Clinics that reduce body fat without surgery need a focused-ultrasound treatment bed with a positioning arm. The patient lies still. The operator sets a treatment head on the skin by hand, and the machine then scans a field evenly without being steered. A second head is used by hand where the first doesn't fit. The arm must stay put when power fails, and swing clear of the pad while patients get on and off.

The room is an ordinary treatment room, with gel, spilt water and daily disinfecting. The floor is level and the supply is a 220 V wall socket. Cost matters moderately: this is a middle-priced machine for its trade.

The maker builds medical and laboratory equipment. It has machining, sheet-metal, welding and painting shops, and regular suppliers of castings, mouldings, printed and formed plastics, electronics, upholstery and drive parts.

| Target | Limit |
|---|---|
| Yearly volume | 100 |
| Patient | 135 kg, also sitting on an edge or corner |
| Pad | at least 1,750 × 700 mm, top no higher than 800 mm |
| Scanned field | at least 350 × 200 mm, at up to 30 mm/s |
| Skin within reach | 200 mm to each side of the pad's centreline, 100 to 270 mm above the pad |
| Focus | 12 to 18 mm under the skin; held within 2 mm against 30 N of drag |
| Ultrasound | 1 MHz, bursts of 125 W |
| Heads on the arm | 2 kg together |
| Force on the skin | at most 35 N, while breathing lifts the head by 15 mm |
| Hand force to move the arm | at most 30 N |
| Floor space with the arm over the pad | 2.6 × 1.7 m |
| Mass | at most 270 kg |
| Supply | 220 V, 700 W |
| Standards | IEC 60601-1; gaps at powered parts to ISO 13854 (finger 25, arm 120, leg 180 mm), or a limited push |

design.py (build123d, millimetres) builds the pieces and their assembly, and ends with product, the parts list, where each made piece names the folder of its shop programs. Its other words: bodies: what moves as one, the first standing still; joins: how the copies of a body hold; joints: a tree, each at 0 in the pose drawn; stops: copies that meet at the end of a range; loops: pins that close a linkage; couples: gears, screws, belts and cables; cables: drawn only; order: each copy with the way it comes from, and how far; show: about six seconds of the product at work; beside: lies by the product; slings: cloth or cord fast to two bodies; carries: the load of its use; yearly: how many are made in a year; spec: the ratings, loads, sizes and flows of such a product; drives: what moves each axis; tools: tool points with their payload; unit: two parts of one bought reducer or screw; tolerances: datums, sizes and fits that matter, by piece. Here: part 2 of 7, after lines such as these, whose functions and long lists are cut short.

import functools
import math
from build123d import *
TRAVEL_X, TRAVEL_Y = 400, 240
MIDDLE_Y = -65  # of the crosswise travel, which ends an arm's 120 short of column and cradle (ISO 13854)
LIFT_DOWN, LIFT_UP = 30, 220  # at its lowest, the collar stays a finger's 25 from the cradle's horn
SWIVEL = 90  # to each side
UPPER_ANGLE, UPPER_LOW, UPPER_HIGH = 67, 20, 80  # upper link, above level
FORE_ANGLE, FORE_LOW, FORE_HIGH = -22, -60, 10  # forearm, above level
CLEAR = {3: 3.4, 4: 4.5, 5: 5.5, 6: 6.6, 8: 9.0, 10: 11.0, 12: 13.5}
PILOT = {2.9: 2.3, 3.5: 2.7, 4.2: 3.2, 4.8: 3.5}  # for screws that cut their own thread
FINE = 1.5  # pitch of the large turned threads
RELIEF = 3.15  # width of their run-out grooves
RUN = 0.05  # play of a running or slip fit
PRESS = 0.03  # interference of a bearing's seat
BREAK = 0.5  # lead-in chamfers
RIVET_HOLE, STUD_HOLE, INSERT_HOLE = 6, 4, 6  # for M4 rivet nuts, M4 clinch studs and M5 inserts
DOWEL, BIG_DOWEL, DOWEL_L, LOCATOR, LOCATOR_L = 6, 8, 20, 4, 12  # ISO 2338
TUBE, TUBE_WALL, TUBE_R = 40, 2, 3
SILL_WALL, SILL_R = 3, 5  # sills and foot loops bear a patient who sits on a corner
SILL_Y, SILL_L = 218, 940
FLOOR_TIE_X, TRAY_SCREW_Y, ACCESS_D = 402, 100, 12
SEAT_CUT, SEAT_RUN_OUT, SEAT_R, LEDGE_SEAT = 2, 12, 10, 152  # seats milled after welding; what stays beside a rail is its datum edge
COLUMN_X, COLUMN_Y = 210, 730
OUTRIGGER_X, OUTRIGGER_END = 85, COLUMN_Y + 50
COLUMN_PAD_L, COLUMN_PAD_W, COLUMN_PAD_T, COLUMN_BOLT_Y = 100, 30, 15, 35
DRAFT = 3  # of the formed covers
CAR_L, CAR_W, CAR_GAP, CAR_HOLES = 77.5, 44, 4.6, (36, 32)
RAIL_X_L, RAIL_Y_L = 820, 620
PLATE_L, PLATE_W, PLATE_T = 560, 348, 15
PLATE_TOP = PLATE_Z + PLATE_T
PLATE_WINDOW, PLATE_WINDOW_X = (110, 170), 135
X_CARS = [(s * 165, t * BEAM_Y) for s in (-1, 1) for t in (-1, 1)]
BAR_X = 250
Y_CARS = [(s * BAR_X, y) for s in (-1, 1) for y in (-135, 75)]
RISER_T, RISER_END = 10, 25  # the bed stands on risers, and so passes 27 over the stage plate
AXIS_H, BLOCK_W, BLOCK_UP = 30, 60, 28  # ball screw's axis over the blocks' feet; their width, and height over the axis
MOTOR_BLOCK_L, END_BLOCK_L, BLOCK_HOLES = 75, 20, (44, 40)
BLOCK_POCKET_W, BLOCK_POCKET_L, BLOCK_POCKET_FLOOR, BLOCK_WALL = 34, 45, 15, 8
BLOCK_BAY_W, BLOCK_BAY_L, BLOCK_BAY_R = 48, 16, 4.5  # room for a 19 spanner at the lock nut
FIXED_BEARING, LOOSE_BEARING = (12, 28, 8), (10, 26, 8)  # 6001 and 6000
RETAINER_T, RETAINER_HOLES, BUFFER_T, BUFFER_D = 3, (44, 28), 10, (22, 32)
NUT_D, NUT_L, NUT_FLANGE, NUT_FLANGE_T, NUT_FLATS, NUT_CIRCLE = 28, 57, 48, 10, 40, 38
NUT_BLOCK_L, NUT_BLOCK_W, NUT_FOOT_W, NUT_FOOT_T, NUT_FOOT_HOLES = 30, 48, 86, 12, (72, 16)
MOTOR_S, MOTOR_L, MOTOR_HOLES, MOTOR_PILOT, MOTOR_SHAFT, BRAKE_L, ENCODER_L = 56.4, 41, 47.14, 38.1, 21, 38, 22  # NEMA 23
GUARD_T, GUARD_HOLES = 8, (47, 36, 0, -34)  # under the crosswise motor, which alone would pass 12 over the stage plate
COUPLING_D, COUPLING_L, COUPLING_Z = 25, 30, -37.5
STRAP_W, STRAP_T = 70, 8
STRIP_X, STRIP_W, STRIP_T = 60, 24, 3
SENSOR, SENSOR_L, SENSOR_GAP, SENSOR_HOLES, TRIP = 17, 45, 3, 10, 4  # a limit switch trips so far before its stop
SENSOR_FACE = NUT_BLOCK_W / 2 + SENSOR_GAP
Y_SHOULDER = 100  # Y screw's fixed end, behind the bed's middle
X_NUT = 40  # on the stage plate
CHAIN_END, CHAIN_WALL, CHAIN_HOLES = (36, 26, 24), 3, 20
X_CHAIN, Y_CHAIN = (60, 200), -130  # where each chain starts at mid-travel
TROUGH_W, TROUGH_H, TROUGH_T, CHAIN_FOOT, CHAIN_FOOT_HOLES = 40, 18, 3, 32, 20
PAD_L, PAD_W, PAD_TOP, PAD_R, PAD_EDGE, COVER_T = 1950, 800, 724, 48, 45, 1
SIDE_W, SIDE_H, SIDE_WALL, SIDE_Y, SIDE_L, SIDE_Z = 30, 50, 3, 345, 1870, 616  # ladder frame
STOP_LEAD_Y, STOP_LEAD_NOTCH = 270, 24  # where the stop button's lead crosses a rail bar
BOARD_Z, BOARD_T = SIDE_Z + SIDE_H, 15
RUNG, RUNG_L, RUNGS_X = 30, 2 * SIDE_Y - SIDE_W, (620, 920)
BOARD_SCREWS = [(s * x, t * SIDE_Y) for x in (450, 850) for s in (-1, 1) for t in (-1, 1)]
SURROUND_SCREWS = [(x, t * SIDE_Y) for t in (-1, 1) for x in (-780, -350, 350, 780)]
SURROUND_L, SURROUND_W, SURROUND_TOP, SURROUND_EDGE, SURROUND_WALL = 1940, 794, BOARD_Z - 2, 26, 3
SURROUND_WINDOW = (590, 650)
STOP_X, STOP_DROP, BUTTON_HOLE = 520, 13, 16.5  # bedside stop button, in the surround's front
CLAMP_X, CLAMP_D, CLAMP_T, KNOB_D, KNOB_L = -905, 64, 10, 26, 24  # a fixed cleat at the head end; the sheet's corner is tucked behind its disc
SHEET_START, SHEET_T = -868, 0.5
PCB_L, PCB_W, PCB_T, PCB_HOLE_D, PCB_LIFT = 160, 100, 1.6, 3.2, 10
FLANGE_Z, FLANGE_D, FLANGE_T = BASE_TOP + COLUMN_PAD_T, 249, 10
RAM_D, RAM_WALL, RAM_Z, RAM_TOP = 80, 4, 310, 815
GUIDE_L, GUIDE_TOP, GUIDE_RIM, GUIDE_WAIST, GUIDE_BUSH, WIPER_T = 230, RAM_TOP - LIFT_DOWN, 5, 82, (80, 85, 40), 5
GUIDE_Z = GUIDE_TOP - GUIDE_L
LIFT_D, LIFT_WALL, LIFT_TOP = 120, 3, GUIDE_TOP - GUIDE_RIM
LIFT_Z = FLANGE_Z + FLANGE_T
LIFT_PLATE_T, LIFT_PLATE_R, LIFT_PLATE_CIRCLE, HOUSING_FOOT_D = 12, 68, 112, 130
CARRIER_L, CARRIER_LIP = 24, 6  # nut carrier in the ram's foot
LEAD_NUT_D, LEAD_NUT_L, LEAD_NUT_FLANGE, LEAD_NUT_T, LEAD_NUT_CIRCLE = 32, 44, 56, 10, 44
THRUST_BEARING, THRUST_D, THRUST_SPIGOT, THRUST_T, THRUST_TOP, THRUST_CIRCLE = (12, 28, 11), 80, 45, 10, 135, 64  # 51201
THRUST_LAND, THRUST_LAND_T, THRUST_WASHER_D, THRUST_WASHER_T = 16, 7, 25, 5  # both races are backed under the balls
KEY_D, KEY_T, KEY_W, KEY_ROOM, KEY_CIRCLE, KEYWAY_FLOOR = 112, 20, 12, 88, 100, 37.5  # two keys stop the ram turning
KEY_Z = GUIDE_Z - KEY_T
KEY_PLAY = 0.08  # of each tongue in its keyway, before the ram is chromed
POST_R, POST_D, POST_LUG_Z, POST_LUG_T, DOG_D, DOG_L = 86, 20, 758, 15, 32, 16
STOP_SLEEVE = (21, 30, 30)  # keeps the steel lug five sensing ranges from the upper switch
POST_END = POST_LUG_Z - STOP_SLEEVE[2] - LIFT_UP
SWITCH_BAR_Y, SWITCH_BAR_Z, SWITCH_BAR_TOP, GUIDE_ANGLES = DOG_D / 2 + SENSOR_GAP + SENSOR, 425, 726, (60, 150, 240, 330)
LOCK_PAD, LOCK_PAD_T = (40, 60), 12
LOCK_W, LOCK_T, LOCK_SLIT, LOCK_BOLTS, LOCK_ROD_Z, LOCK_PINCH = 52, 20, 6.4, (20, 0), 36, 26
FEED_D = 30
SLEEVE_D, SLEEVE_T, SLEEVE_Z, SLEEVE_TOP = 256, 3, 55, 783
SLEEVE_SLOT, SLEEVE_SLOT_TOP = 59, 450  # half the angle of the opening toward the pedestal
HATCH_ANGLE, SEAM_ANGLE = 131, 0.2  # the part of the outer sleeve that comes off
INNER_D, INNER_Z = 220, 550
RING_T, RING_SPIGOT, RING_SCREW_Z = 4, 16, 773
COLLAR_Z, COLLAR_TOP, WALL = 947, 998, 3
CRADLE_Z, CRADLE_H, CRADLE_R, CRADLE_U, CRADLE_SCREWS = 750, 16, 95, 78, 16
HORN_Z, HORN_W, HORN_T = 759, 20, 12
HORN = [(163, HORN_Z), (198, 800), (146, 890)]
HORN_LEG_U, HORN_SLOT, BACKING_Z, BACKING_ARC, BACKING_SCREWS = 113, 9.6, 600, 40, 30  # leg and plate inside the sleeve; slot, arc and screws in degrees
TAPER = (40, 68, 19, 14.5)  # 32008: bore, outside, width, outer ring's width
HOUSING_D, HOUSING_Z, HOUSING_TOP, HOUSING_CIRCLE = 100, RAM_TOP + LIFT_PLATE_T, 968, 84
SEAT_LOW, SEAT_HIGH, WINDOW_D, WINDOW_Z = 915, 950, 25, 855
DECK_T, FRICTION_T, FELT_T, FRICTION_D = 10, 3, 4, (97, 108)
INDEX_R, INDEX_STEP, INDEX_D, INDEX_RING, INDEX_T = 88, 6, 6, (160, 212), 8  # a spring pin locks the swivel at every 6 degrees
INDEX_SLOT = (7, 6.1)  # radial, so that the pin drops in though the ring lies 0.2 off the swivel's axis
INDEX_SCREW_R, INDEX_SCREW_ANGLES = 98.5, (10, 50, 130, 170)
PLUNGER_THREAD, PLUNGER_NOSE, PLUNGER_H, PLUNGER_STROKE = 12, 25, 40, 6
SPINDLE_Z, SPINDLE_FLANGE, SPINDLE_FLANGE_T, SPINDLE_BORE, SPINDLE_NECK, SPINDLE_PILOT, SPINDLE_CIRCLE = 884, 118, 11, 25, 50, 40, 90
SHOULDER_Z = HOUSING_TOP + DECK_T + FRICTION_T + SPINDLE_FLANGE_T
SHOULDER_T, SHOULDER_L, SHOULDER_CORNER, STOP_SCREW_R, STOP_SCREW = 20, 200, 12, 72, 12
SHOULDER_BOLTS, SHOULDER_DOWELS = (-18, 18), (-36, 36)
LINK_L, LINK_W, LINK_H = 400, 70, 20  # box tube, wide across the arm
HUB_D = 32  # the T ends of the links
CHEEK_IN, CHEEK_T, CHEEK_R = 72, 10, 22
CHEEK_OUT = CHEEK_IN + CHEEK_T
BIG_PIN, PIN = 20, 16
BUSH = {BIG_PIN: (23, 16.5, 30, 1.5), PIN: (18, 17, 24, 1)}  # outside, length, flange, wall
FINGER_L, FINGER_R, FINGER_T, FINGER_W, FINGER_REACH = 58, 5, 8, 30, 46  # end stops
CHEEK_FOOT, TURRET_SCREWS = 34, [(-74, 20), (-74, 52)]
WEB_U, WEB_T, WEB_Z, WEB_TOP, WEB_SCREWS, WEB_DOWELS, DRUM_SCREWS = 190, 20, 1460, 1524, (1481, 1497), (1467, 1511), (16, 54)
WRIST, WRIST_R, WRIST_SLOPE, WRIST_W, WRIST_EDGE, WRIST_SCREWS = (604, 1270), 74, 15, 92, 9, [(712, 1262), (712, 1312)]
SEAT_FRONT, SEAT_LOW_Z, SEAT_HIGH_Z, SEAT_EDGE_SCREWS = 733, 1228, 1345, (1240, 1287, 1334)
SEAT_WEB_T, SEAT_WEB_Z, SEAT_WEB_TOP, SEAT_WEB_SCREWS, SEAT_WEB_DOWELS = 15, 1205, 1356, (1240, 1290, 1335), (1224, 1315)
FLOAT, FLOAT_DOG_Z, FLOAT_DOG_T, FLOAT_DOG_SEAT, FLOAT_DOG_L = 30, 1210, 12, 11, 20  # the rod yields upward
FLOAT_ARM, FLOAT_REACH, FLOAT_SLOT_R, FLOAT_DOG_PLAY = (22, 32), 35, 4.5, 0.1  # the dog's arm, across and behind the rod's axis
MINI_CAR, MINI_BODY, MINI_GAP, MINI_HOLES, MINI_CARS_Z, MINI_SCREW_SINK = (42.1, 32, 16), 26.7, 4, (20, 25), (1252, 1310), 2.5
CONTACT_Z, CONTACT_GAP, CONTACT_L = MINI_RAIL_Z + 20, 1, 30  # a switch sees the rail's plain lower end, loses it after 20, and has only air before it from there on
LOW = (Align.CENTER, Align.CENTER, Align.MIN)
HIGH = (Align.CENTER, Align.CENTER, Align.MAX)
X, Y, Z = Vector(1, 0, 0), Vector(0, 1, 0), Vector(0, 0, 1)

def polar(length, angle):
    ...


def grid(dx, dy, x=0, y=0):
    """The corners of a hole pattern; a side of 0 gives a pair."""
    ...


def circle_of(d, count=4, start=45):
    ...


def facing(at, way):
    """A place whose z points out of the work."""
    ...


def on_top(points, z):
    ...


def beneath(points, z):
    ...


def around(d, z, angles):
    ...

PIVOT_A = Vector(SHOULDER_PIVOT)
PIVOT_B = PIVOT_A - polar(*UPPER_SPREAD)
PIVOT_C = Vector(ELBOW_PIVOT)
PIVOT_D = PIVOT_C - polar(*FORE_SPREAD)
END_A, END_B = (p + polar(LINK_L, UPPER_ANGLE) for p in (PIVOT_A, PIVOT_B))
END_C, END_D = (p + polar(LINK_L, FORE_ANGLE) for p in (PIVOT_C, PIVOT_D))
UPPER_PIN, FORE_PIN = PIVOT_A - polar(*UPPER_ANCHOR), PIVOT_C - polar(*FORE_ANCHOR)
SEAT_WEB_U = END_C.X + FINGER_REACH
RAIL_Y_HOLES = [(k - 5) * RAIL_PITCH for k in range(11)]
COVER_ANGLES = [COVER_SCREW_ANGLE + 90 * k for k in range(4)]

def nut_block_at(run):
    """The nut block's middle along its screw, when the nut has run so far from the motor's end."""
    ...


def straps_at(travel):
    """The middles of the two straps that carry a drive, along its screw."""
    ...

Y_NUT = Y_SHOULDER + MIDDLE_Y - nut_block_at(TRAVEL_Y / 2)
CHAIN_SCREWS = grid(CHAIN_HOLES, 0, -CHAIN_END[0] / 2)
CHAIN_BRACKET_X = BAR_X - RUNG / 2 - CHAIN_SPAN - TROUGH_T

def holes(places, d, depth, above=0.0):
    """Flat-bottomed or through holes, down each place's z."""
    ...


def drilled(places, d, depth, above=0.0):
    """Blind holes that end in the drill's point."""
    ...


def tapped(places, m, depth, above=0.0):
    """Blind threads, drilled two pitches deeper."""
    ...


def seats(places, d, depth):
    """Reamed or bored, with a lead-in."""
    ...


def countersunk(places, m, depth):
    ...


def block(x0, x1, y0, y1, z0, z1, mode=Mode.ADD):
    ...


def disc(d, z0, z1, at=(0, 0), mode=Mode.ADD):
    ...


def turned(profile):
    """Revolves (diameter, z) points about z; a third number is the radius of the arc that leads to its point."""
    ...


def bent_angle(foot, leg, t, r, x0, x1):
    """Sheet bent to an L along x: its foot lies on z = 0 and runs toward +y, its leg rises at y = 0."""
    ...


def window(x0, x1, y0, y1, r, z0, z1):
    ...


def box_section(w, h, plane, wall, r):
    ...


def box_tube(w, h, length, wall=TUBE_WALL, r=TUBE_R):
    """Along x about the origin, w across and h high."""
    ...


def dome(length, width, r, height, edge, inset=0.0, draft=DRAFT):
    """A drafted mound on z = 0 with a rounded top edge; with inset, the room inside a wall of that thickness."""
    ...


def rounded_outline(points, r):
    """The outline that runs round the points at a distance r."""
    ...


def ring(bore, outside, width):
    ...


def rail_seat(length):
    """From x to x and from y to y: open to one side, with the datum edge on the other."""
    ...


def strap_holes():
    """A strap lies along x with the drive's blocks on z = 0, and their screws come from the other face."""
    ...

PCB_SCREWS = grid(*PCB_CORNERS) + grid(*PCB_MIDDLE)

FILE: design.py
def bare_board():
    with BuildPart() as board:
        Box(PCB_L, PCB_W, PCB_T, align=LOW)
        holes(on_top(PCB_SCREWS, PCB_T), PCB_HOLE_D, PCB_T)
    return board.part


def make_head_board():
    """Sine generator, comparator, inverter, burst timer, the pedal's gate, power stage of 125 W, and its sensing of current and voltage."""
    return bare_board()


def make_bedside_board():
    """Controller, step outputs, switch inputs, the lift's relays and soft start, and the pump's switch."""
    return bare_board()


def make_screen_board():
    """Fused supply and serial link of the touch panel, and the buzzer."""
    return bare_board()


# ---------------------------------------------------------------- Bed drives: z along the screw from its shoulder, the blocks' feet at -y
def foot_places(points):
    return [facing((x, -AXIS_H, z), -Y) for x, z in points]


def guard_places(y):
    return [facing((x, y, z), Y) for x, z in grid(*GUARD_HOLES)]


BLOCK_POCKET_END = BLOCK_WALL + BLOCK_POCKET_L - MOTOR_BLOCK_L
BLOCK_POCKETS = [(BLOCK_POCKET_W, BLOCK_POCKET_L, 8), (BLOCK_BAY_W, BLOCK_BAY_L, BLOCK_BAY_R)]


def make_motor_block():
    """Carries the fixed bearings and the motor; lock nut and coupling are reached through the pocket."""
    bore, outside, width = FIXED_BEARING
    with BuildPart() as body:
        block(-BLOCK_W / 2, BLOCK_W / 2, -AXIS_H, BLOCK_UP, -MOTOR_BLOCK_L, 0)
        with BuildSketch(Plane.XZ.offset(BLOCK_POCKET_FLOOR)):
            for width_across, length, r in BLOCK_POCKETS:
                with Locations((0, BLOCK_POCKET_END - length / 2)):
                    RectangleRounded(width_across, length, r)
        extrude(amount=-BLOCK_POCKET_FLOOR - BLOCK_UP, mode=Mode.SUBTRACT)
        seats([Pos()], outside, 2 * width)
        holes([Pos()], outside - 4, MOTOR_BLOCK_L / 2)
        seats(beneath([(0, 0)], -MOTOR_BLOCK_L), MOTOR_PILOT + 0.1, 3)
        holes(beneath([(0, 0)], -MOTOR_BLOCK_L), COUPLING_D + 3, MOTOR_BLOCK_L / 3)
        tapped(on_top(grid(*RETAINER_HOLES), 0), 4, 9)
        tapped(beneath(grid(MOTOR_HOLES, MOTOR_HOLES), -MOTOR_BLOCK_L), 4, 8)
        tapped(foot_places(grid(*BLOCK_HOLES, 0, -MOTOR_BLOCK_L / 2)), 6, 10)
        tapped(guard_places(BLOCK_UP), 4, 9)
    return body.part


def make_motor_guard():
    """Under the crosswise motor and its block: it leaves 4 over the stage plate, too little for a finger. It is relieved where the motor stands out."""
    end = -MOTOR_BLOCK_L - MOTOR_L - BRAKE_L - ENCODER_L
    with BuildPart() as guard:
        block(-BLOCK_W / 2, BLOCK_W / 2, BLOCK_UP, BLOCK_UP + GUARD_T, end, 0)
        block(-BLOCK_W, BLOCK_W, BLOCK_UP - BREAK, BLOCK_UP + BREAK, end - 1, -MOTOR_BLOCK_L, Mode.SUBTRACT)
        countersunk(guard_places(BLOCK_UP + GUARD_T), 4, GUARD_T)
    return guard.part


def make_end_block():
    """The floating bearing slides in its bore."""
    with BuildPart() as body:
        block(-BLOCK_W / 2, BLOCK_W / 2, -AXIS_H, BLOCK_UP - 10, 0, END_BLOCK_L)
        chamfer(body.edges().filter_by(Axis.Z).group_by(Axis.Y)[-1], 8)
        seats([Pos(0, 0, END_BLOCK_L)], LOOSE_BEARING[1], END_BLOCK_L)
        tapped(foot_places(grid(BLOCK_HOLES[0], 0, 0, END_BLOCK_L / 2)), 6, 10)
    return body.part


def make_nut_block():
    """Its foot is at +y, on the stage plate; the nut's flange seats on z = 0."""
    with BuildPart() as body:
        with BuildSketch() as outline:
            with Locations((0, AXIS_H)):
                Rectangle(NUT_BLOCK_W, AXIS_H + NUT_BLOCK_W / 2, align=(Align.CENTER, Align.MAX))
                Rectangle(NUT_FOOT_W, NUT_FOOT_T, align=(Align.CENTER, Align.MAX))
            fillet(outline.vertices().group_by(Axis.Y)[0], 6)
            fillet([v for v in outline.vertices() if abs(abs(v.X) - NUT_BLOCK_W / 2) < 0.1 and v.Y > 0], 6.5)
        extrude(amount=NUT_BLOCK_L)
        seats(beneath([(0, 0)], 0), NUT_D + 0.1, NUT_BLOCK_L)
        tapped(beneath(circle_of(NUT_CIRCLE), 0), 5, 12)
        holes([facing((x, AXIS_H, z), Y) for x, z in grid(*NUT_FOOT_HOLES, 0, NUT_BLOCK_L / 2)], CLEAR[6], NUT_FOOT_T)
    return body.part


def make_bearing_retainer():
    with BuildPart() as retainer:
        with BuildSketch():
            RectangleRounded(BLOCK_W - 2, 42, 4)
            Circle(FIXED_BEARING[1] / 2 - 2, mode=Mode.SUBTRACT)
        extrude(amount=RETAINER_T)
        holes(on_top(grid(*RETAINER_HOLES), RETAINER_T), CLEAR[4], RETAINER_T)
    return retainer.part


def make_end_buffer():
    return ring(*BUFFER_D, BUFFER_T)


def sensors_at(travel):
    """Limit, home and limit; the nut block's edges trip them."""
    return [nut_block_at(travel / 2) + k * (travel / 2 + NUT_BLOCK_L / 2 - TRIP) for k in (-1, 0, 1)]


def switch_strip(travel):
    """Lies along y, from strap to strap."""
    first, last = straps_at(travel)
    with BuildPart() as strip:
        block(-STRIP_W / 2, STRIP_W / 2, first - 12, last + 12, 0, STRIP_T)
        holes(on_top([(0, first), (0, last)], STRIP_T), CLEAR[4], STRIP_T)
        holes(on_top([p for y in sensors_at(travel) for p in grid(SENSOR_HOLES, 0, 0, y)], STRIP_T), 3, STRIP_T)
    return strip.part


def make_x_switch_strip():
    return switch_strip(TRAVEL_X)


def make_y_switch_strip():
    return switch_strip(TRAVEL_Y)


X_CAR_HOLES = [p for at in X_CARS for p in grid(*CAR_HOLES, *at)]
Y_CAR_HOLES = [p for at in Y_CARS for p in grid(*CAR_HOLES[::-1], *at)]
X_NUT_HOLES = grid(*NUT_FOOT_HOLES[::-1], X_NUT)
Y_NUT_HOLES = grid(*NUT_FOOT_HOLES, 0, Y_NUT)
X_CHAIN_HOLES = [(X_CHAIN[0] - x, X_CHAIN[1]) for x, _ in CHAIN_SCREWS]
CHAIN_BRACKET_HOLES = [(CHAIN_BRACKET_X + CHAIN_FOOT_HOLES, Y_CHAIN - x) for x, _ in CHAIN_SCREWS]


def make_stage_plate():
    """The lengthwise chain ends under the tongue at its rear."""
    length, width, _ = CHAIN_END
    with BuildPart() as plate:
        with BuildSketch():
            RectangleRounded(PLATE_L, PLATE_W, 10)
            with Locations((X_CHAIN[0] + length / 2, X_CHAIN[1] + width / 2)):
                RectangleRounded(length, 2 * width, 5, align=(Align.CENTER, Align.MAX))
            with Locations(*grid(2 * PLATE_WINDOW_X, 0)):
                RectangleRounded(*PLATE_WINDOW, 25, mode=Mode.SUBTRACT)
        extrude(amount=PLATE_T)
        countersunk(on_top(X_CAR_HOLES, PLATE_T), 5, PLATE_T)
        holes(on_top(Y_CAR_HOLES, PLATE_T), CLEAR[5], PLATE_T)
        holes(on_top(X_NUT_HOLES + Y_NUT_HOLES, PLATE_T), 6, PLATE_T)
        holes(on_top(X_CHAIN_HOLES + CHAIN_BRACKET_HOLES, PLATE_T), 4, PLATE_T)
    return plate.part


def make_carriage_riser():
    """Under both carriages of a Y rail."""
    first, last = (y for x, y in Y_CARS if x > 0)
    with BuildPart() as riser:
        with BuildSketch():
            with Locations((0, (first + last) / 2)):
                RectangleRounded(CAR_W + 6, last - first + 2 * RISER_END + 4, 4)
        extrude(amount=RISER_T)
        holes(on_top([(x - BAR_X, y) for x, y in Y_CAR_HOLES if x > 0], RISER_T), CLEAR[5], RISER_T)
    return riser.part


def make_nut_riser():
    with BuildPart() as riser:
        with BuildSketch():
            RectangleRounded(NUT_FOOT_W + 4, NUT_BLOCK_L + 4, 4)
        extrude(amount=RISER_T)
        holes(on_top(grid(*NUT_FOOT_HOLES), RISER_T), CLEAR[6], RISER_T)
    return riser.part


RUNG_Z = SIDE_Z + SIDE_H / 2


def make_chain_bracket():
    """On the stage plate, for the fixed end of the crosswise chain, which lies on its side."""
    length, width, _ = CHAIN_END
    with BuildPart() as bracket:
        bent_angle(CHAIN_FOOT, RUNG_Z + width / 2 - PLATE_TOP, TROUGH_T, TROUGH_T, -length, 0)
        holes(on_top([(x, CHAIN_FOOT_HOLES) for x, _ in CHAIN_SCREWS], TROUGH_T), CLEAR[4], TROUGH_T)
        holes([facing((x, TROUGH_T, RUNG_Z - PLATE_TOP), Y) for x, _ in CHAIN_SCREWS], 4, TROUGH_T)
    return bracket.part


# ---------------------------------------------------------------- Bed top
def make_side_rail():
    """The pad's screws pass the lower wall and bear on the upper one."""
    with BuildPart() as side:
        box_tube(SIDE_W, SIDE_H, SIDE_L, SIDE_WALL, SILL_R)
        pad_screws = sorted({(x, 0) for x, _ in BOARD_SCREWS})
        holes(on_top(pad_screws, SIDE_H / 2), CLEAR[5], SIDE_WALL)
        holes(beneath(pad_screws, -SIDE_H / 2), ACCESS_D, SIDE_WALL)
        seats(beneath(sorted({(x, 0) for x, _ in SURROUND_SCREWS}), -SIDE_H / 2), RIVET_HOLE, SIDE_WALL)
    return side.part


def make_rung():
    with BuildPart() as rung:
        box_tube(RUNG, RUNG, RUNG_L)
    return rung.part


Y_STRAPS = [Y_SHOULDER - s for s in straps_at(TRAVEL_Y)]
STRAP_SCREW_PITCH, STRAP_SEAT = 40, STRAP_W + 2
BAR_LOW, BAR_TOP = -RUNG / 2 - SEAT_CUT, SIDE_H / 2
BAR_NOTCHES = [*[(y, STRAP_SEAT) for y in Y_STRAPS], (STOP_LEAD_Y, STOP_LEAD_NOTCH)]


def make_rail_bar():
    """A solid rung, level with the side rails: it carries the pad board clear of the straps, which lie in its notches. A Y rail hangs under it, and the crosswise chain ends on its side."""
    with BuildPart() as bar:
        block(-RUNG_L / 2, RUNG_L / 2, -RUNG / 2, RUNG / 2, BAR_LOW, BAR_TOP)
        window(*rail_seat(RAIL_Y_L), SEAT_R, BAR_LOW, -RUNG / 2)
        for y, width in BAR_NOTCHES:
            block(y - width / 2, y + width / 2, -RUNG, RUNG, RUNG / 2, BAR_TOP, Mode.SUBTRACT)
        tapped(beneath([(y, 0) for y in RAIL_Y_HOLES], -RUNG / 2), 5, 9)
        tapped(on_top([p for y in Y_STRAPS for p in grid(STRAP_SCREW_PITCH, 0, y)], RUNG / 2), 6, 10)
        tapped([facing((Y_CHAIN - MIDDLE_Y - x, RUNG / 2, 0), Y) for x, _ in CHAIN_SCREWS], 4, 7)
    return bar.part


def make_drive_strap():
    with BuildPart() as strap:
        Box(2 * BAR_X + RUNG, STRAP_W, STRAP_T, align=LOW)
        strap_holes()
        countersunk(on_top(grid(2 * BAR_X, STRAP_SCREW_PITCH), STRAP_T), 6, STRAP_T)
    return strap.part


SURROUND_H = SURROUND_TOP - SIDE_Z + SURROUND_WALL
SURROUND_MOUND = (SURROUND_L, SURROUND_W, PAD_R, SURROUND_H, SURROUND_EDGE)
STOP_HOLE = facing((STOP_X, SURROUND_W / 2 - STOP_DROP * math.tan(math.radians(DRAFT)), STOP_DROP), Y.rotate(Axis.X, DRAFT))


def make_surround():
    """Bottom up."""
    with BuildPart() as surround:
        add(dome(*SURROUND_MOUND))
        add(dome(*SURROUND_MOUND, SURROUND_WALL), mode=Mode.SUBTRACT)
        window(-SURROUND_WINDOW[0] / 2, SURROUND_WINDOW[0] / 2, -SURROUND_WINDOW[1] / 2, SURROUND_WINDOW[1] / 2, 15, 0, SURROUND_H)
        holes(on_top(BOARD_SCREWS, SURROUND_H), ACCESS_D, SURROUND_WALL)
        holes(on_top(SURROUND_SCREWS, SURROUND_H), CLEAR[4], SURROUND_WALL)
        holes([STOP_HOLE], BUTTON_HOLE, SURROUND_WALL + 1, 1)
    return surround.part


CLAMP_Z = BOARD_T / 2


def make_pad_board():
    with BuildPart() as board:
        with BuildSketch():
            RectangleRounded(PAD_L - 2 * COVER_T, PAD_W - 2 * COVER_T, PAD_R - COVER_T)
        extrude(amount=BOARD_T)
        drilled(beneath(BOARD_SCREWS, 0), PILOT[4.8], 12)
        drilled([facing((CLAMP_X, COVER_T - PAD_W / 2, CLAMP_Z), -Y)], PILOT[4.2], 25)
    return board.part


def pad_body(inset):
    """The upholstered shape over the board's underside."""
    return dome(PAD_L, PAD_W, PAD_R, PAD_TOP - BOARD_Z, PAD_EDGE, inset, 0)


def make_pad_foam():
    with BuildPart() as foam:
        add(pad_body(COVER_T))
        split(bisect_by=Plane.XY.offset(BOARD_T))
    return foam.part


def make_pad_cover():
    """Vinyl-coated cloth, drawn over the foam and glued round the board's edge."""
    with BuildPart() as cover:
        add(pad_body(0))
        add(pad_body(COVER_T), mode=Mode.SUBTRACT)
        holes([facing((CLAMP_X, -PAD_W / 2, CLAMP_Z), -Y)], 4.5, COVER_T)
    return cover.part


def make_disposable_sheet():
    with BuildPart() as sheet:
        add(pad_body(-SHEET_T))
        add(pad_body(0), mode=Mode.SUBTRACT)
        split(bisect_by=Plane.YZ.offset(SHEET_START))
    return sheet.part


CLAMP_OUTLINE = [(CLAMP_D, 0), (CLAMP_D, CLAMP_T - 4), (CLAMP_D - 8, CLAMP_T, 4)]
KNOB_OUTLINE = [(KNOB_D, 0), (KNOB_D, KNOB_L - 4), (KNOB_D - 8, KNOB_L, 4)]
KNOB_FLOOR = 6


def make_clamp_disc():
    with BuildPart() as clamp:
        turned([(4.5, 0), *CLAMP_OUTLINE, (4.5, CLAMP_T)])
    return clamp.part


def make_clamp_knob():
    with BuildPart() as knob:
        turned([(4.5, 0), *KNOB_OUTLINE, (10, KNOB_L), (10, KNOB_FLOOR), (4.5, KNOB_FLOOR)])
    return knob.part


# ---------------------------------------------------------------- Lift column: about its axis, at its height over the floor
SLEEVE_FOOT_ANGLES = (0, 90, 120, 180)
THRUST_SCREWS = grid(THRUST_CIRCLE, 0)  # they keep the housing up while the motor is off
COLUMN_BOLTS = grid(2 * OUTRIGGER_X, 2 * COLUMN_BOLT_Y)


def make_lift_flange():
    with BuildPart() as flange:
        disc(FLANGE_D, 0, FLANGE_T)
        holes([Pos(0, 0, FLANGE_T)], THRUST_SPIGOT + 0.2, FLANGE_T)
        holes(on_top(COLUMN_BOLTS, FLANGE_T), CLEAR[10], FLANGE_T)
        holes(on_top(circle_of(THRUST_CIRCLE) + THRUST_SCREWS, FLANGE_T), 6, FLANGE_T)
        tapped(around(FLANGE_D, FLANGE_T / 2, SLEEVE_FOOT_ANGLES), 4, 10)
    return flange.part


BUSHES_Z = (GUIDE_Z, GUIDE_TOP - WIPER_T - GUIDE_BUSH[2])
GUIDE_SCREWS_Z = [z + GUIDE_BUSH[2] / 2 for z in BUSHES_Z]
GUIDE_SCREWS = [p for z in GUIDE_SCREWS_Z for p in around(LIFT_D, z, GUIDE_ANGLES)]


def make_lift_body():
    with BuildPart() as body:
        disc(LIFT_D, LIFT_Z, LIFT_TOP)
        disc(LIFT_D - 2 * LIFT_WALL, LIFT_Z, LIFT_TOP, mode=Mode.SUBTRACT)
        holes(GUIDE_SCREWS, CLEAR[6], 2 * LIFT_WALL)
    return body.part


GUIDE_D = LIFT_D - 2 * LIFT_WALL - 0.4
GUIDE_OUTLINE = [(GUIDE_D - 2, GUIDE_Z), (GUIDE_D, GUIDE_Z + 1), (GUIDE_D, LIFT_TOP), (LIFT_D, LIFT_TOP), (LIFT_D, GUIDE_TOP - BREAK), (LIFT_D - 2 * BREAK, GUIDE_TOP)]
GUIDE_HIGH_BORE = [(GUIDE_BUSH[0] + 13, GUIDE_TOP), (GUIDE_BUSH[0] + 13, GUIDE_TOP - WIPER_T), (GUIDE_BUSH[1] + 2 * BREAK, GUIDE_TOP - WIPER_T), (GUIDE_BUSH[1], GUIDE_TOP - WIPER_T - BREAK),
                   (GUIDE_BUSH[1], BUSHES_Z[1]), (GUIDE_WAIST, BUSHES_Z[1])]
GUIDE_LOW_BORE = [(GUIDE_WAIST, GUIDE_Z + GUIDE_BUSH[2]), (GUIDE_BUSH[1], GUIDE_Z + GUIDE_BUSH[2]), (GUIDE_BUSH[1], GUIDE_Z + BREAK), (GUIDE_BUSH[1] + 2 * BREAK, GUIDE_Z)]
KEY_SCREWS = circle_of(KEY_CIRCLE, start=15)


def make_guide_sleeve():
    """One piece holds both lined bushes in line, and the wiper; its rim lies on the lift body."""
    with BuildPart() as guide:
        turned(GUIDE_OUTLINE + GUIDE_HIGH_BORE + GUIDE_LOW_BORE)
        tapped([p for z in GUIDE_SCREWS_Z for p in around(GUIDE_D, z, GUIDE_ANGLES)], 6, 8.5)
        tapped(beneath(KEY_SCREWS, GUIDE_Z), 6, 12)
    return guide.part


KEY_TIP = KEYWAY_FLOOR + 0.8
KEYWAY_TOP = KEY_Z + KEY_T + LIFT_DOWN + 5


def make_key_ring():
    """Its two tongues run greased in the ram's keyways. It finds its place on the ram before its screws are tightened."""
    with BuildPart() as key:
        with BuildSketch() as plan:
            Circle(KEY_ROOM / 2)
            Rectangle(KEY_D, KEY_W - KEY_PLAY, mode=Mode.SUBTRACT)
            Circle(KEY_TIP)
            fillet([v for v in plan.vertices() if math.hypot(v.X, v.Y) > KEY_TIP + 1 and abs(v.X) > KEY_W], 3.5)
        disc(KEY_D, 0, KEY_T)
        extrude(plan.sketch, KEY_T, mode=Mode.SUBTRACT)
        holes(on_top(KEY_SCREWS, KEY_T), CLEAR[6], KEY_T)
    return key.part


def make_ram():
    with BuildPart() as ram:
        disc(RAM_D - RUN, RAM_Z, RAM_TOP)
        disc(RAM_D - 2 * RAM_WALL, RAM_Z, RAM_TOP, mode=Mode.SUBTRACT)
        for s in (-1, 1):
            with BuildSketch(Plane.YZ.offset(s * KEYWAY_FLOOR)):
                SlotCenterPoint((0, RAM_Z), (0, KEYWAY_TOP), KEY_W)
            extrude(amount=s * RAM_WALL, mode=Mode.SUBTRACT)
    return ram.part


CARRIER_OUTLINE = [(2 * KEYWAY_FLOOR, 0), (2 * KEYWAY_FLOOR, CARRIER_LIP), (RAM_D - 2 * RAM_WALL - 0.4, CARRIER_LIP), (RAM_D - 2 * RAM_WALL - 0.4, CARRIER_L - 1), (RAM_D - 2 * RAM_WALL - 2.4, CARRIER_L)]


def make_nut_carrier():
    with BuildPart() as carrier:
        turned([*CARRIER_OUTLINE, (LEAD_NUT_D + 0.2, CARRIER_L), (LEAD_NUT_D + 0.2, 0)])
        tapped(beneath(circle_of(LEAD_NUT_CIRCLE), 0), 5, 12)
    return carrier.part


def make_lift_plate():
    """The bracket on the ram's top: swivel housing above, switch post below."""
    with BuildPart() as plate:
        with BuildSketch():
            Circle(LIFT_PLATE_R)
            SlotCenterPoint((POST_R / 2, 0), (POST_R, 0), DOG_D)
            Circle(10, mode=Mode.SUBTRACT)
        extrude(amount=LIFT_PLATE_T)
        countersunk(beneath(circle_of(LIFT_PLATE_CIRCLE), 0), 8, LIFT_PLATE_T)
        holes([Pos(POST_R, 0, LIFT_PLATE_T)], CLEAR[10], LIFT_PLATE_T)
    return plate.part


def chamfered(d, z0, z1, c=BREAK):
    return [(d - 2 * c, z0), (d, z0 + c), (d, z1 - c), (d - 2 * c, z1)]


POST_OUTLINE = chamfered(POST_D, 0, RAM_TOP - POST_END)


def make_switch_post():
    with BuildPart() as post:
        turned([(0, 0), *POST_OUTLINE, (0, RAM_TOP - POST_END)])
        tapped([Pos(0, 0, RAM_TOP - POST_END), *beneath([(0, 0)], 0)], 10, 21)
    return post.part


DOG_OUTLINE = chamfered(DOG_D, 0, DOG_L)


def make_limit_dog():
    """Trips the limit switches, and carries the stop sleeve."""
    with BuildPart() as dog:
        turned([*DOG_OUTLINE, (CLEAR[10], DOG_L), (CLEAR[10], 0)])
    return dog.part


def make_stop_sleeve():
    """The lift's upper stop; plastic, which the switches don't see."""
    return ring(*STOP_SLEEVE)


def make_post_lug():
    """The post passes it freely."""
    with BuildPart() as lug:
        with BuildSketch():
            SlotCenterPoint((POST_R / 2, 0), (POST_R, 0), DOG_D + 2)
            Circle(LIFT_D / 2, mode=Mode.SUBTRACT)
        extrude(amount=POST_LUG_T)
        holes([Pos(POST_R, 0, POST_LUG_T)], POST_D + 2, POST_LUG_T)
    return lug.part


SENSOR_SPOT = STRIP_X - SENSOR_FACE - SENSOR / 2  # from a lift switch's screws up to where it senses
LIFT_SENSORS_Z = [edge - SENSOR_SPOT for edge in (POST_END - DOG_L - LIFT_DOWN + TRIP, POST_END + LIFT_UP - TRIP)]
SWITCH_BAR_FOOT = math.sqrt((LIFT_D / 2) ** 2 - SWITCH_BAR_Y**2)


def make_switch_bar():
    """A fin on the lift body, beside the dog's way: x is the height, y runs out from the axis."""
    with BuildPart() as bar:
        block(SWITCH_BAR_Z, SWITCH_BAR_TOP, SWITCH_BAR_FOOT, POST_R + 10, 0, STRIP_T)
        holes(on_top([p for z in LIFT_SENSORS_Z for p in grid(SENSOR_HOLES, 0, z, POST_R)], STRIP_T), 3, STRIP_T)
    return bar.part


THRUST_Z = FLANGE_Z - THRUST_T
LIFT_BEARING_Z = THRUST_Z + 1
THRUST_SEAT_Z = THRUST_TOP - THRUST_BEARING[2] + 1
THRUST_OUTLINE = [(THRUST_D, THRUST_Z), (THRUST_D, FLANGE_Z), (THRUST_SPIGOT, FLANGE_Z), (THRUST_SPIGOT, THRUST_TOP - 1), (THRUST_SPIGOT - 2, THRUST_TOP)]
THRUST_BORE = [(THRUST_BEARING[1] + 1.2, THRUST_TOP), (THRUST_BEARING[1] + 0.2, THRUST_TOP - BREAK), (THRUST_BEARING[1] + 0.2, THRUST_SEAT_Z), (THRUST_LAND, THRUST_SEAT_Z)]
RADIAL_BORE = [(THRUST_LAND, THRUST_SEAT_Z - THRUST_LAND_T), (FIXED_BEARING[1] - 4, THRUST_SEAT_Z - THRUST_LAND_T), (FIXED_BEARING[1] - 4, LIFT_BEARING_Z + FIXED_BEARING[2]),
               (FIXED_BEARING[1] - PRESS / 2, LIFT_BEARING_Z + FIXED_BEARING[2]), (FIXED_BEARING[1] - PRESS / 2, THRUST_Z + BREAK), (FIXED_BEARING[1] + 2 * BREAK, THRUST_Z)]


def make_thrust_housing():
    """The axial bearing lies on its land, and the radial one goes in from below."""
    with BuildPart() as housing:
        turned(THRUST_OUTLINE + THRUST_BORE + RADIAL_BORE)
        holes(on_top(circle_of(THRUST_CIRCLE), FLANGE_Z), CLEAR[6], THRUST_T)
        countersunk(beneath(THRUST_SCREWS, THRUST_Z), 6, THRUST_T)
    return housing.part

def make_lock_pad():
    with BuildPart() as pad:
        Box(LOCK_PAD[1], LOCK_PAD[0], LOCK_PAD_T)
        holes(on_top(grid(*LOCK_BOLTS[::-1]), LOCK_PAD_T / 2), 8, LOCK_PAD_T)
    return pad.part


def make_locking_piece():
    """A split clamp round the feed rod, which lies on the z axis; two screws below hold it to the lift body."""
    with BuildPart() as clamp:
        with BuildSketch():
            with Locations((0, (LOCK_PINCH - LOCK_ROD_Z - 4) / 2)):
                RectangleRounded(LOCK_W, LOCK_PINCH + LOCK_ROD_Z + 22, 4)
            Circle(FEED_D / 2, mode=Mode.SUBTRACT)
            Rectangle(LOCK_SLIT, 2 * LOCK_PINCH, align=(Align.CENTER, Align.MIN), mode=Mode.SUBTRACT)
        extrude(amount=LOCK_T)
        holes(on_top(grid(*LOCK_BOLTS, 0, -LOCK_ROD_Z), LOCK_T), CLEAR[8], LOCK_T)
        holes([facing((-LOCK_W / 2, LOCK_PINCH - 1, LOCK_T / 2), -X)], CLEAR[8], LOCK_W / 2)
        holes([facing((LOCK_W / 2, LOCK_PINCH - 1, LOCK_T / 2), X)], 8, LOCK_W / 2)
    return clamp.part


LOCK_Y = COLUMN_Y - LIFT_D / 2 - LOCK_PAD_T
FEED_L = LOCK_Y - 1 - SILL_Y - TUBE / 2
FEED_OUTLINE = chamfered(FEED_D - RUN, 0, FEED_L, 1)


def make_feed_rod():
    with BuildPart() as rod:
        turned([(0, 0), *FEED_OUTLINE, (0, FEED_L)])
        tapped(beneath([(0, 0)], 0), 12, 24)
    return rod.part


def curved_wall(z0, z1, arc, mode=Mode.ADD, start=0, d=SLEEVE_D):
    """A part of the outer sleeve's round, from -y toward -x, or from so many degrees further on."""
    with BuildSketch(Plane.YZ.rotated((0, 0, -start))) as section:
        with Locations((-d / 2, z0)):
            Rectangle(SLEEVE_T, z1 - z0, align=(Align.MIN, Align.MIN))
    revolve(section.sketch, Axis((0, 0, 0), -Z), arc, mode=mode)


SLEEVE_ARC, HATCH_ARC, HATCH_TURN = 360 - HATCH_ANGLE, HATCH_ANGLE - 2 * SEAM_ANGLE, SLEEVE_SLOT + HATCH_ANGLE - SEAM_ANGLE


BACKING_D, HORN_FOOT, HORN_TOP = SLEEVE_D - 2 * SLEEVE_T, HORN_Z - HORN_T / 2, HORN_Z + HORN_T / 2
SLOT_FLOOR, BACKING_NOTCH = HORN_FOOT - BREAK, HORN_SLOT + 0.4
CRADLE_ANGLES, BACKING_ANGLES = ((-90 - spread / 2, -90 + spread / 2) for spread in (CRADLE_SCREWS, BACKING_SCREWS))
CRADLE_SCREW_Z = CRADLE_Z + CRADLE_H / 2
BACKING_SCREWS_Z = (BACKING_Z + 10, CRADLE_SCREW_Z)


def sleeve_holes(turn):
    """For a wall that is turned so far about the column."""
    for z, angles, d in ((FLANGE_Z + FLANGE_T / 2, SLEEVE_FOOT_ANGLES, CLEAR[4]), (RING_SCREW_Z, COVER_ANGLES, 4), (CRADLE_SCREW_Z, CRADLE_ANGLES, 4), *[(z, BACKING_ANGLES, CLEAR[4]) for z in BACKING_SCREWS_Z]):
        holes(around(SLEEVE_D, z, [a - turn for a in angles]), d, 2 * SLEEVE_T)


def make_outer_sleeve():
    with BuildPart() as sleeve:
        curved_wall(SLEEVE_Z, SLEEVE_TOP, SLEEVE_ARC)
        curved_wall(SLEEVE_Z, SLEEVE_SLOT_TOP, 2 * SLEEVE_SLOT, Mode.SUBTRACT)
        curved_wall(SLOT_FLOOR, SLEEVE_TOP, HORN_SLOT, Mode.SUBTRACT, SLEEVE_SLOT - HORN_SLOT / 2)
        sleeve_holes(SLEEVE_SLOT)
    return sleeve.part


def make_sleeve_hatch():
    """The rest of the round, over the lift's switches"""
    with BuildPart() as hatch:
        curved_wall(SLEEVE_Z, SLEEVE_TOP, HATCH_ARC)
        sleeve_holes(HATCH_TURN)
    return hatch.part


def make_sleeve_ring():
    """Closes the gap between the sleeves, and with a tab the slot over the horn."""
    spigot = SLEEVE_D - 2 * SLEEVE_T - 0.5
    with BuildPart() as rim:
        turned([(INNER_D + 3, SLEEVE_TOP - RING_SPIGOT), (spigot - 2, SLEEVE_TOP - RING_SPIGOT), (spigot, SLEEVE_TOP - RING_SPIGOT + 1), (spigot, SLEEVE_TOP), (SLEEVE_D, SLEEVE_TOP),
                (SLEEVE_D - 2 * RING_T, SLEEVE_TOP + RING_T, RING_T), (INNER_D + 3, SLEEVE_TOP + RING_T)])
        for d in (SLEEVE_D, SLEEVE_D - 2):
            curved_wall(SLEEVE_TOP - RING_SPIGOT, SLEEVE_TOP, HORN_SLOT - 2 * SEAM_ANGLE, start=SEAM_ANGLE - HORN_SLOT / 2, d=d)
        holes(around(spigot, RING_SCREW_Z, COVER_ANGLES), PILOT[3.5], 11)
    return rim.part


DECK_SCREW_Z = HOUSING_TOP + DECK_T / 2
INNER_TOP = HOUSING_TOP + DECK_T + 1


def make_inner_sleeve():
    with BuildPart() as sleeve:
        disc(INNER_D, INNER_Z, INNER_TOP)
        disc(INNER_D - 2 * SLEEVE_T, INNER_Z, INNER_TOP, mode=Mode.SUBTRACT)
        holes(around(INNER_D, DECK_SCREW_Z, COVER_ANGLES), CLEAR[4], 2 * SLEEVE_T)
    return sleeve.part


def make_collar():
    with BuildPart() as collar:
        turned([(INNER_D + 0.6, COLLAR_Z), (SLEEVE_D - 6, COLLAR_Z), (SLEEVE_D, COLLAR_Z + 3, 3), (SLEEVE_D, COLLAR_TOP), (SLEEVE_D - 2 * WALL, COLLAR_TOP),
                (SLEEVE_D - 2 * WALL, COLLAR_Z + WALL), (INNER_D + 0.6, COLLAR_Z + WALL)])
        with Locations(*around(SLEEVE_D - WALL, DECK_SCREW_Z, COVER_ANGLES)):
            Cylinder(7, (SLEEVE_D - WALL - INNER_D) / 2 - 0.2, align=HIGH)
        holes(around(SLEEVE_D, DECK_SCREW_Z, COVER_ANGLES), CLEAR[4], 20)
        holes(around(SLEEVE_D, DECK_SCREW_Z, COVER_ANGLES), 8.5, 12)
    return collar.part


def make_hose_cradle():
    """A crescent round the horn's root, on the front of the outer sleeve; it hides the upper screws, and bears none of the horn's load."""
    with BuildPart() as cradle:
        with Locations((0, -CRADLE_U, CRADLE_Z)):
            Cone(CRADLE_R - 12, CRADLE_R, CRADLE_H, align=LOW)
        fillet(cradle.edges().group_by(Axis.Z)[-1], 2)
        disc(SLEEVE_D, CRADLE_Z, CRADLE_Z + CRADLE_H, mode=Mode.SUBTRACT)
        block(-HORN_W / 2 - BREAK, HORN_W / 2 + BREAK, -SLEEVE_D, 0, SLOT_FLOOR, SLEEVE_TOP, Mode.SUBTRACT)
        holes(around(SLEEVE_D + 18, CRADLE_SCREW_Z, CRADLE_ANGLES), PILOT[3.5], 10)
        holes(around(SLEEVE_D + 6, CRADLE_SCREW_Z, BACKING_ANGLES), 10, 4)
    return cradle.part


def make_cradle_horn():
    """The hook for the hand head's hose; x is u and y the height. Its leg runs down inside the sleeve, so that it bears a patient's pull."""
    path, leg = [(HORN_LEG_U + HORN_T / 2, HORN_Z), *HORN], math.sqrt((BACKING_D / 2 - SLEEVE_T) ** 2 - (HORN_W / 2) ** 2)
    with BuildPart() as horn:
        with BuildSketch():
            for (u0, z0), (u1, z1) in zip(path, path[1:]):
                SlotCenterPoint(((u0 + u1) / 2, (z0 + z1) / 2), (u1, z1), HORN_T)
            with Locations((HORN_LEG_U, BACKING_Z + 5)):
                Rectangle(leg - HORN_LEG_U, HORN_Z - BACKING_Z - 5, align=Align.MIN)
        extrude(amount=HORN_W)
    return horn.part


def make_horn_backing():
    """Welded to the horn's leg; four screws, 148 apart in height, hold it in the sleeve"""
    with BuildPart() as backing:
        curved_wall(BACKING_Z, HORN_TOP, BACKING_ARC, d=BACKING_D)
        curved_wall(SLOT_FLOOR, HORN_TOP, BACKING_NOTCH, Mode.SUBTRACT, (BACKING_ARC - BACKING_NOTCH) / 2, BACKING_D)
        holes(around(BACKING_D, CRADLE_SCREW_Z, [a - BACKING_ARC / 2 for a in CRADLE_ANGLES]), 4.2, 2 * SLEEVE_T)
        holes([p for z in BACKING_SCREWS_Z for p in around(BACKING_D, z, [a - BACKING_ARC / 2 for a in BACKING_ANGLES])], 4, 2 * SLEEVE_T)
    return backing.part


# ---------------------------------------------------------------- Swivel
HOUSING_OUTLINE = [(HOUSING_FOOT_D - 1, HOUSING_Z), (HOUSING_FOOT_D, HOUSING_Z + BREAK), (HOUSING_FOOT_D, HOUSING_Z + 14), (HOUSING_D, HOUSING_Z + 14), (HOUSING_D, HOUSING_TOP - BREAK), (HOUSING_D - 1, HOUSING_TOP)]
CUP_SEAT = TAPER[1] - PRESS
HOUSING_HIGH_BORE = [(TAPER[1] + 2, HOUSING_TOP), (CUP_SEAT, HOUSING_TOP - 1), (CUP_SEAT, SEAT_HIGH), (60, SEAT_HIGH), (60, SEAT_LOW)]
HOUSING_LOW_BORE = [(CUP_SEAT, SEAT_LOW), (CUP_SEAT, SEAT_LOW - TAPER[2]), (TAPER[1] + 2, SEAT_LOW - TAPER[2] - 1), (TAPER[1] + 2, HOUSING_Z)]


def make_swivel_housing():
    with BuildPart() as housing:
        turned(HOUSING_OUTLINE + HOUSING_HIGH_BORE + HOUSING_LOW_BORE)
        holes(around(HOUSING_D, WINDOW_Z, (0, 180)), WINDOW_D, 25)
        tapped(on_top(circle_of(HOUSING_CIRCLE), HOUSING_TOP), 5, 12)
        holes(beneath(circle_of(LIFT_PLATE_CIRCLE), HOUSING_Z), 8, 14)
    return housing.part


SPINDLE_SHOULDER = SEAT_HIGH + TAPER[2]
SPINDLE_THREAD_TOP = SEAT_LOW - TAPER[2] - 1
SPINDLE_FLANGE_Z = SHOULDER_Z - SPINDLE_FLANGE_T
SPINDLE_SHANK = [(TAPER[0] - 3, SPINDLE_Z), (TAPER[0], SPINDLE_Z + FINE), (TAPER[0], SEAT_HIGH - 2), (TAPER[0] + PRESS, SEAT_HIGH - 1), (TAPER[0] + PRESS, SPINDLE_SHOULDER),
                 (SPINDLE_NECK, SPINDLE_SHOULDER), (SPINDLE_NECK, SPINDLE_FLANGE_Z), (SPINDLE_FLANGE, SPINDLE_FLANGE_Z), (SPINDLE_FLANGE, SHOULDER_Z)]
SPINDLE_TOP = [(SPINDLE_PILOT, SHOULDER_Z), (SPINDLE_PILOT, SHOULDER_Z + 5), (SPINDLE_PILOT - 2, SHOULDER_Z + 6)]
SPINDLE_MOUTHS = [(SPINDLE_BORE + 4, SHOULDER_Z + 6), (SPINDLE_BORE, SHOULDER_Z + 4), (SPINDLE_BORE, SPINDLE_Z + 2), (SPINDLE_BORE + 4, SPINDLE_Z)]


def make_spindle():
    """Hollow for the cables; M40 x 1.5 at its foot for the bearing nut."""
    with BuildPart() as spindle:
        turned(SPINDLE_SHANK + SPINDLE_TOP + SPINDLE_MOUTHS)
        with Locations((0, 0, SPINDLE_THREAD_TOP)):
            add(ring(TAPER[0] - 2.4, TAPER[0] + 2, RELIEF), mode=Mode.SUBTRACT)
        holes(on_top(circle_of(SPINDLE_CIRCLE, start=0), SHOULDER_Z), 8, SPINDLE_FLANGE_T)
    return spindle.part


DECK_D = INNER_D - 2 * SLEEVE_T - 0.6
INDEX_SCREWS = [tuple(polar(INDEX_SCREW_R, a))[:2] for a in INDEX_SCREW_ANGLES]


def make_swivel_deck():
    """Carries sleeve and collar; the ends of its slot are the swivel's stops."""
    with BuildPart() as deck:
        with BuildSketch():
            Circle(DECK_D / 2)
            Circle(TAPER[1] / 2 - 2, mode=Mode.SUBTRACT)
            with BuildLine(mode=Mode.PRIVATE) as way:
                CenterArc((0, 0), STOP_SCREW_R, 270 - SWIVEL + 0.8, 2 * SWIVEL - 1.6)
            SlotArc(way.edge(), STOP_SCREW + 2, mode=Mode.SUBTRACT)
        extrude(amount=DECK_T)
        countersunk(on_top(circle_of(HOUSING_CIRCLE), DECK_T), 5, DECK_T)
        holes(on_top(INDEX_SCREWS, DECK_T), 5, DECK_T)
        tapped(around(DECK_D, DECK_T / 2, COVER_ANGLES), 4, 10)
    return deck.part


def make_friction_ring():
    """Firm felt, squeezed by a quarter between deck and spindle: its drag steadies the arm while the index pin is drawn, and within the pin's play."""
    return ring(*FRICTION_D, FELT_T)


def make_index_ring():
    """Half a ring on the deck's rear, with a radial slot for the pin at each step of the swivel."""
    inside, outside = INDEX_RING
    with BuildPart() as index:
        disc(outside, 0, INDEX_T)
        disc(inside, 0, INDEX_T, mode=Mode.SUBTRACT)
        split(bisect_by=Plane((0, -2 * INDEX_D, 0), z_dir=Y))
        with BuildSketch():
            with Locations(*[Rot(0, 0, 90 + a) * Pos(INDEX_R, 0, 0) for a in range(-SWIVEL, SWIVEL + 1, INDEX_STEP)]):
                SlotOverall(*INDEX_SLOT)
        extrude(amount=INDEX_T, mode=Mode.SUBTRACT)
        countersunk(on_top(INDEX_SCREWS, INDEX_T), 5, INDEX_T)
    return index.part


# ---------------------------------------------------------------- Connectors: x is u, y the height, z is w
def stop_slot(swing):
    """The length of the slot whose ends stop a link's finger."""
    return 2 * (FINGER_L * math.sin(math.radians(swing / 2)) + FINGER_R)


def cross_plate(length, t, screws, m, dowels, d):
    """Lies between two cheeks, on z = 0, with y across the arm. Two dowels a side hold the cheeks' pivots in line, and bear their moment.
    Their holes are reamed through cheek and plate together, with the screws tight and a mandrel through the pivots."""
    Box(length, 2 * CHEEK_IN, t, align=LOW)
    tapped([facing((x, s * CHEEK_IN, t / 2), s * Y) for x in screws for s in (-1, 1)], m, 2 * m + 1)
    drilled([facing((x, s * CHEEK_IN, t / 2), s * Y) for x in dowels for s in (-1, 1)], d, DOWEL_L - CHEEK_T + 2)


def make_shoulder_plate():
    """x points forward."""
    with BuildPart() as plate:
        cross_plate(SHOULDER_L, SHOULDER_T, SHOULDER_BOLTS, 8, SHOULDER_DOWELS, BIG_DOWEL)
        chamfer([e for e in plate.edges().filter_by(Axis.Z) if abs(e.center().X) > SHOULDER_L / 2 - 1], SHOULDER_CORNER)
        seats(beneath([(0, 0)], 0), SPINDLE_PILOT + 0.1, SHOULDER_T)
        holes(on_top(circle_of(SPINDLE_CIRCLE, start=0), SHOULDER_T), CLEAR[8], SHOULDER_T)
        holes([Pos(STOP_SCREW_R, 0, SHOULDER_T)], STOP_SCREW, SHOULDER_T)
        holes([Pos(-INDEX_R, 0, SHOULDER_T)], PLUNGER_THREAD, SHOULDER_T)  # M12 x 1.5
        holes(on_top([(u, s * w) for u, w in TURRET_SCREWS for s in (-1, 1)], SHOULDER_T), 4, SHOULDER_T)
        half = stop_slot(UPPER_HIGH - UPPER_LOW) / 2
        window(PIVOT_B.X - half, PIVOT_B.X + half, FINGER_W - 7, FINGER_W + 7, 3, 0, SHOULDER_T)
    return plate.part


def shoulder_outline(grow=0):
    foot = SHOULDER_Z + CHEEK_R
    return rounded_outline([(-CHEEK_FOOT, foot), (CHEEK_FOOT, foot), PIVOT_B + 4 * X, PIVOT_A, (-CHEEK_FOOT, PIVOT_A.Y - 30)], CHEEK_R + grow)


def make_shoulder_cheek():
    """One side of the triangular connector."""
    with BuildPart() as cheek:
        extrude(shoulder_outline(), CHEEK_T)
        seats(on_top([tuple(p)[:2] for p in (PIVOT_A, PIVOT_B)], CHEEK_T), BIG_PIN, CHEEK_T)
        seats([Pos(UPPER_PIN + CHEEK_T * Z)], PIN, CHEEK_T)
        holes(on_top([(u, SHOULDER_Z + SHOULDER_T / 2) for u in SHOULDER_BOLTS], CHEEK_T), CLEAR[8], CHEEK_T)
        seats(on_top([(u, SHOULDER_Z + SHOULDER_T / 2) for u in SHOULDER_DOWELS], CHEEK_T), BIG_DOWEL, CHEEK_T)
    return cheek.part


def make_elbow_cheek():
    """One side of the trapezoidal connector."""
    with BuildPart() as cheek:
        extrude(rounded_outline([END_A, END_B, PIVOT_D, PIVOT_C, (WEB_U, WEB_TOP - CHEEK_R - 2)], CHEEK_R), CHEEK_T)
        seats([Pos(p + CHEEK_T * Z) for p in (END_A, END_B, PIVOT_C, PIVOT_D, FORE_PIN)], PIN, CHEEK_T)
        holes(on_top([(WEB_U, z) for z in WEB_SCREWS], CHEEK_T), CLEAR[6], CHEEK_T)
        seats(on_top([(WEB_U, z) for z in WEB_DOWELS], CHEEK_T), DOWEL, CHEEK_T)
    return cheek.part


WEB_MID = (WEB_Z + WEB_TOP) / 2


def make_elbow_web():
    """x points up. The cables pass under it, and the drum is screwed to its top."""
    with BuildPart() as web:
        cross_plate(WEB_TOP - WEB_Z, WEB_T, [z - WEB_MID for z in WEB_SCREWS], 6, [z - WEB_MID for z in WEB_DOWELS], DOWEL)
        for s in (-1, 1):
            window(-24, 10, s * 18, s * 52, 9, 0, WEB_T)
        tapped([facing((WEB_TOP - WEB_MID, s * w, WEB_T / 2), X) for w in DRUM_SCREWS for s in (-1, 1)], 4, 8)
    return web.part


def make_seat_cheek():
    front = SEAT_FRONT - CHEEK_R
    with BuildPart() as cheek:
        extrude(rounded_outline([END_C, END_D, (front, SEAT_LOW_Z), (front, SEAT_HIGH_Z)], CHEEK_R), CHEEK_T)
        seats([Pos(p + CHEEK_T * Z) for p in (END_C, END_D)], PIN, CHEEK_T)
        holes(on_top([(SEAT_WEB_U + SEAT_WEB_T / 2, z) for z in SEAT_WEB_SCREWS], CHEEK_T), CLEAR[6], CHEEK_T)
        seats(on_top([(SEAT_WEB_U + SEAT_WEB_T / 2, z) for z in SEAT_WEB_DOWELS], CHEEK_T), DOWEL, CHEEK_T)
        holes(on_top(WRIST_SCREWS, CHEEK_T), 4, CHEEK_T)
        tapped([facing((SEAT_FRONT, z, CHEEK_T / 2), X) for z in SEAT_EDGE_SCREWS], 5, 11)
    return cheek.part


SEAT_WEB_MID = (SEAT_WEB_Z + SEAT_WEB_TOP) / 2
MINI_CAR_SCREWS = [p for z in MINI_CARS_Z for p in grid(*MINI_HOLES, z - SEAT_WEB_MID)]


def make_seat_web():
    """x points up. One window is the forearm's stop slot, one passes the cables, and the ends of the third stop the carrier rod."""
    with BuildPart() as web:
        cross_plate(SEAT_WEB_TOP - SEAT_WEB_Z, SEAT_WEB_T, [z - SEAT_WEB_MID for z in SEAT_WEB_SCREWS], 6, [z - SEAT_WEB_MID for z in SEAT_WEB_DOWELS], DOWEL)
        half, middle = stop_slot(FORE_HIGH - FORE_LOW) / 2, END_C.Y - SEAT_WEB_MID
        window(middle - half, middle + half, FINGER_W - 12, FINGER_W + 24, 7, 0, SEAT_WEB_T)
        window(-42, 63, -54, -18, 7, 0, SEAT_WEB_T)
        rest = FLOAT_DOG_Z - SEAT_WEB_MID
        window(rest, rest + FLOAT_DOG_T + FLOAT, FLOAT_ARM[0] - FLOAT_SLOT_R - BREAK, FLOAT_ARM[1] + FLOAT_SLOT_R + BREAK, FLOAT_SLOT_R, 0, SEAT_WEB_T)
        holes(beneath(MINI_CAR_SCREWS, 0), CLEAR[3], SEAT_WEB_T)
        holes(beneath(MINI_CAR_SCREWS, 0), 6, MINI_SCREW_SINK)
        holes([Pos(CONTACT_Z - SEAT_WEB_MID, 0, SEAT_WEB_T)], 8, SEAT_WEB_T)  # M8 x 1
    return web.part


# ---------------------------------------------------------------- Links: x along the link from its first pivot, z across the arm
def make_link_tube():
    """A closed box, stiff in twist and across the arm; its ends are coped for the hubs."""
    cope = math.sqrt((HUB_D / 2) ** 2 - (LINK_H / 2) ** 2)
    with BuildPart() as tube:
        extrude(box_section(LINK_H, LINK_W, Plane.YZ.offset(cope), TUBE_WALL, TUBE_R), LINK_L - 2 * cope)
        holes(on_top([(0, 0), (LINK_L, 0)], LINK_W / 2), HUB_D, LINK_W)
    return tube.part


def hub_length(pin):
    return 2 * (CHEEK_IN - BUSH[pin][3] - 0.2)


def hub_outline(pin):
    return chamfered(HUB_D, -hub_length(pin) / 2, hub_length(pin) / 2)


def link_hub(pin):
    """The T end of a link."""
    bore, half = BUSH[pin][0], hub_length(pin) / 2
    with BuildPart() as hub:
        turned([(0, -half), *hub_outline(pin), (0, half)])
        seats([Pos(0, 0, half), *beneath([(0, 0)], -half)], bore, half)
    return hub.part


def make_shoulder_hub():
    return link_hub(BIG_PIN)


def make_link_hub():
    return link_hub(PIN)


def pin_outline(d):
    return chamfered(d - RUN, -CHEEK_OUT, CHEEK_OUT, 1)
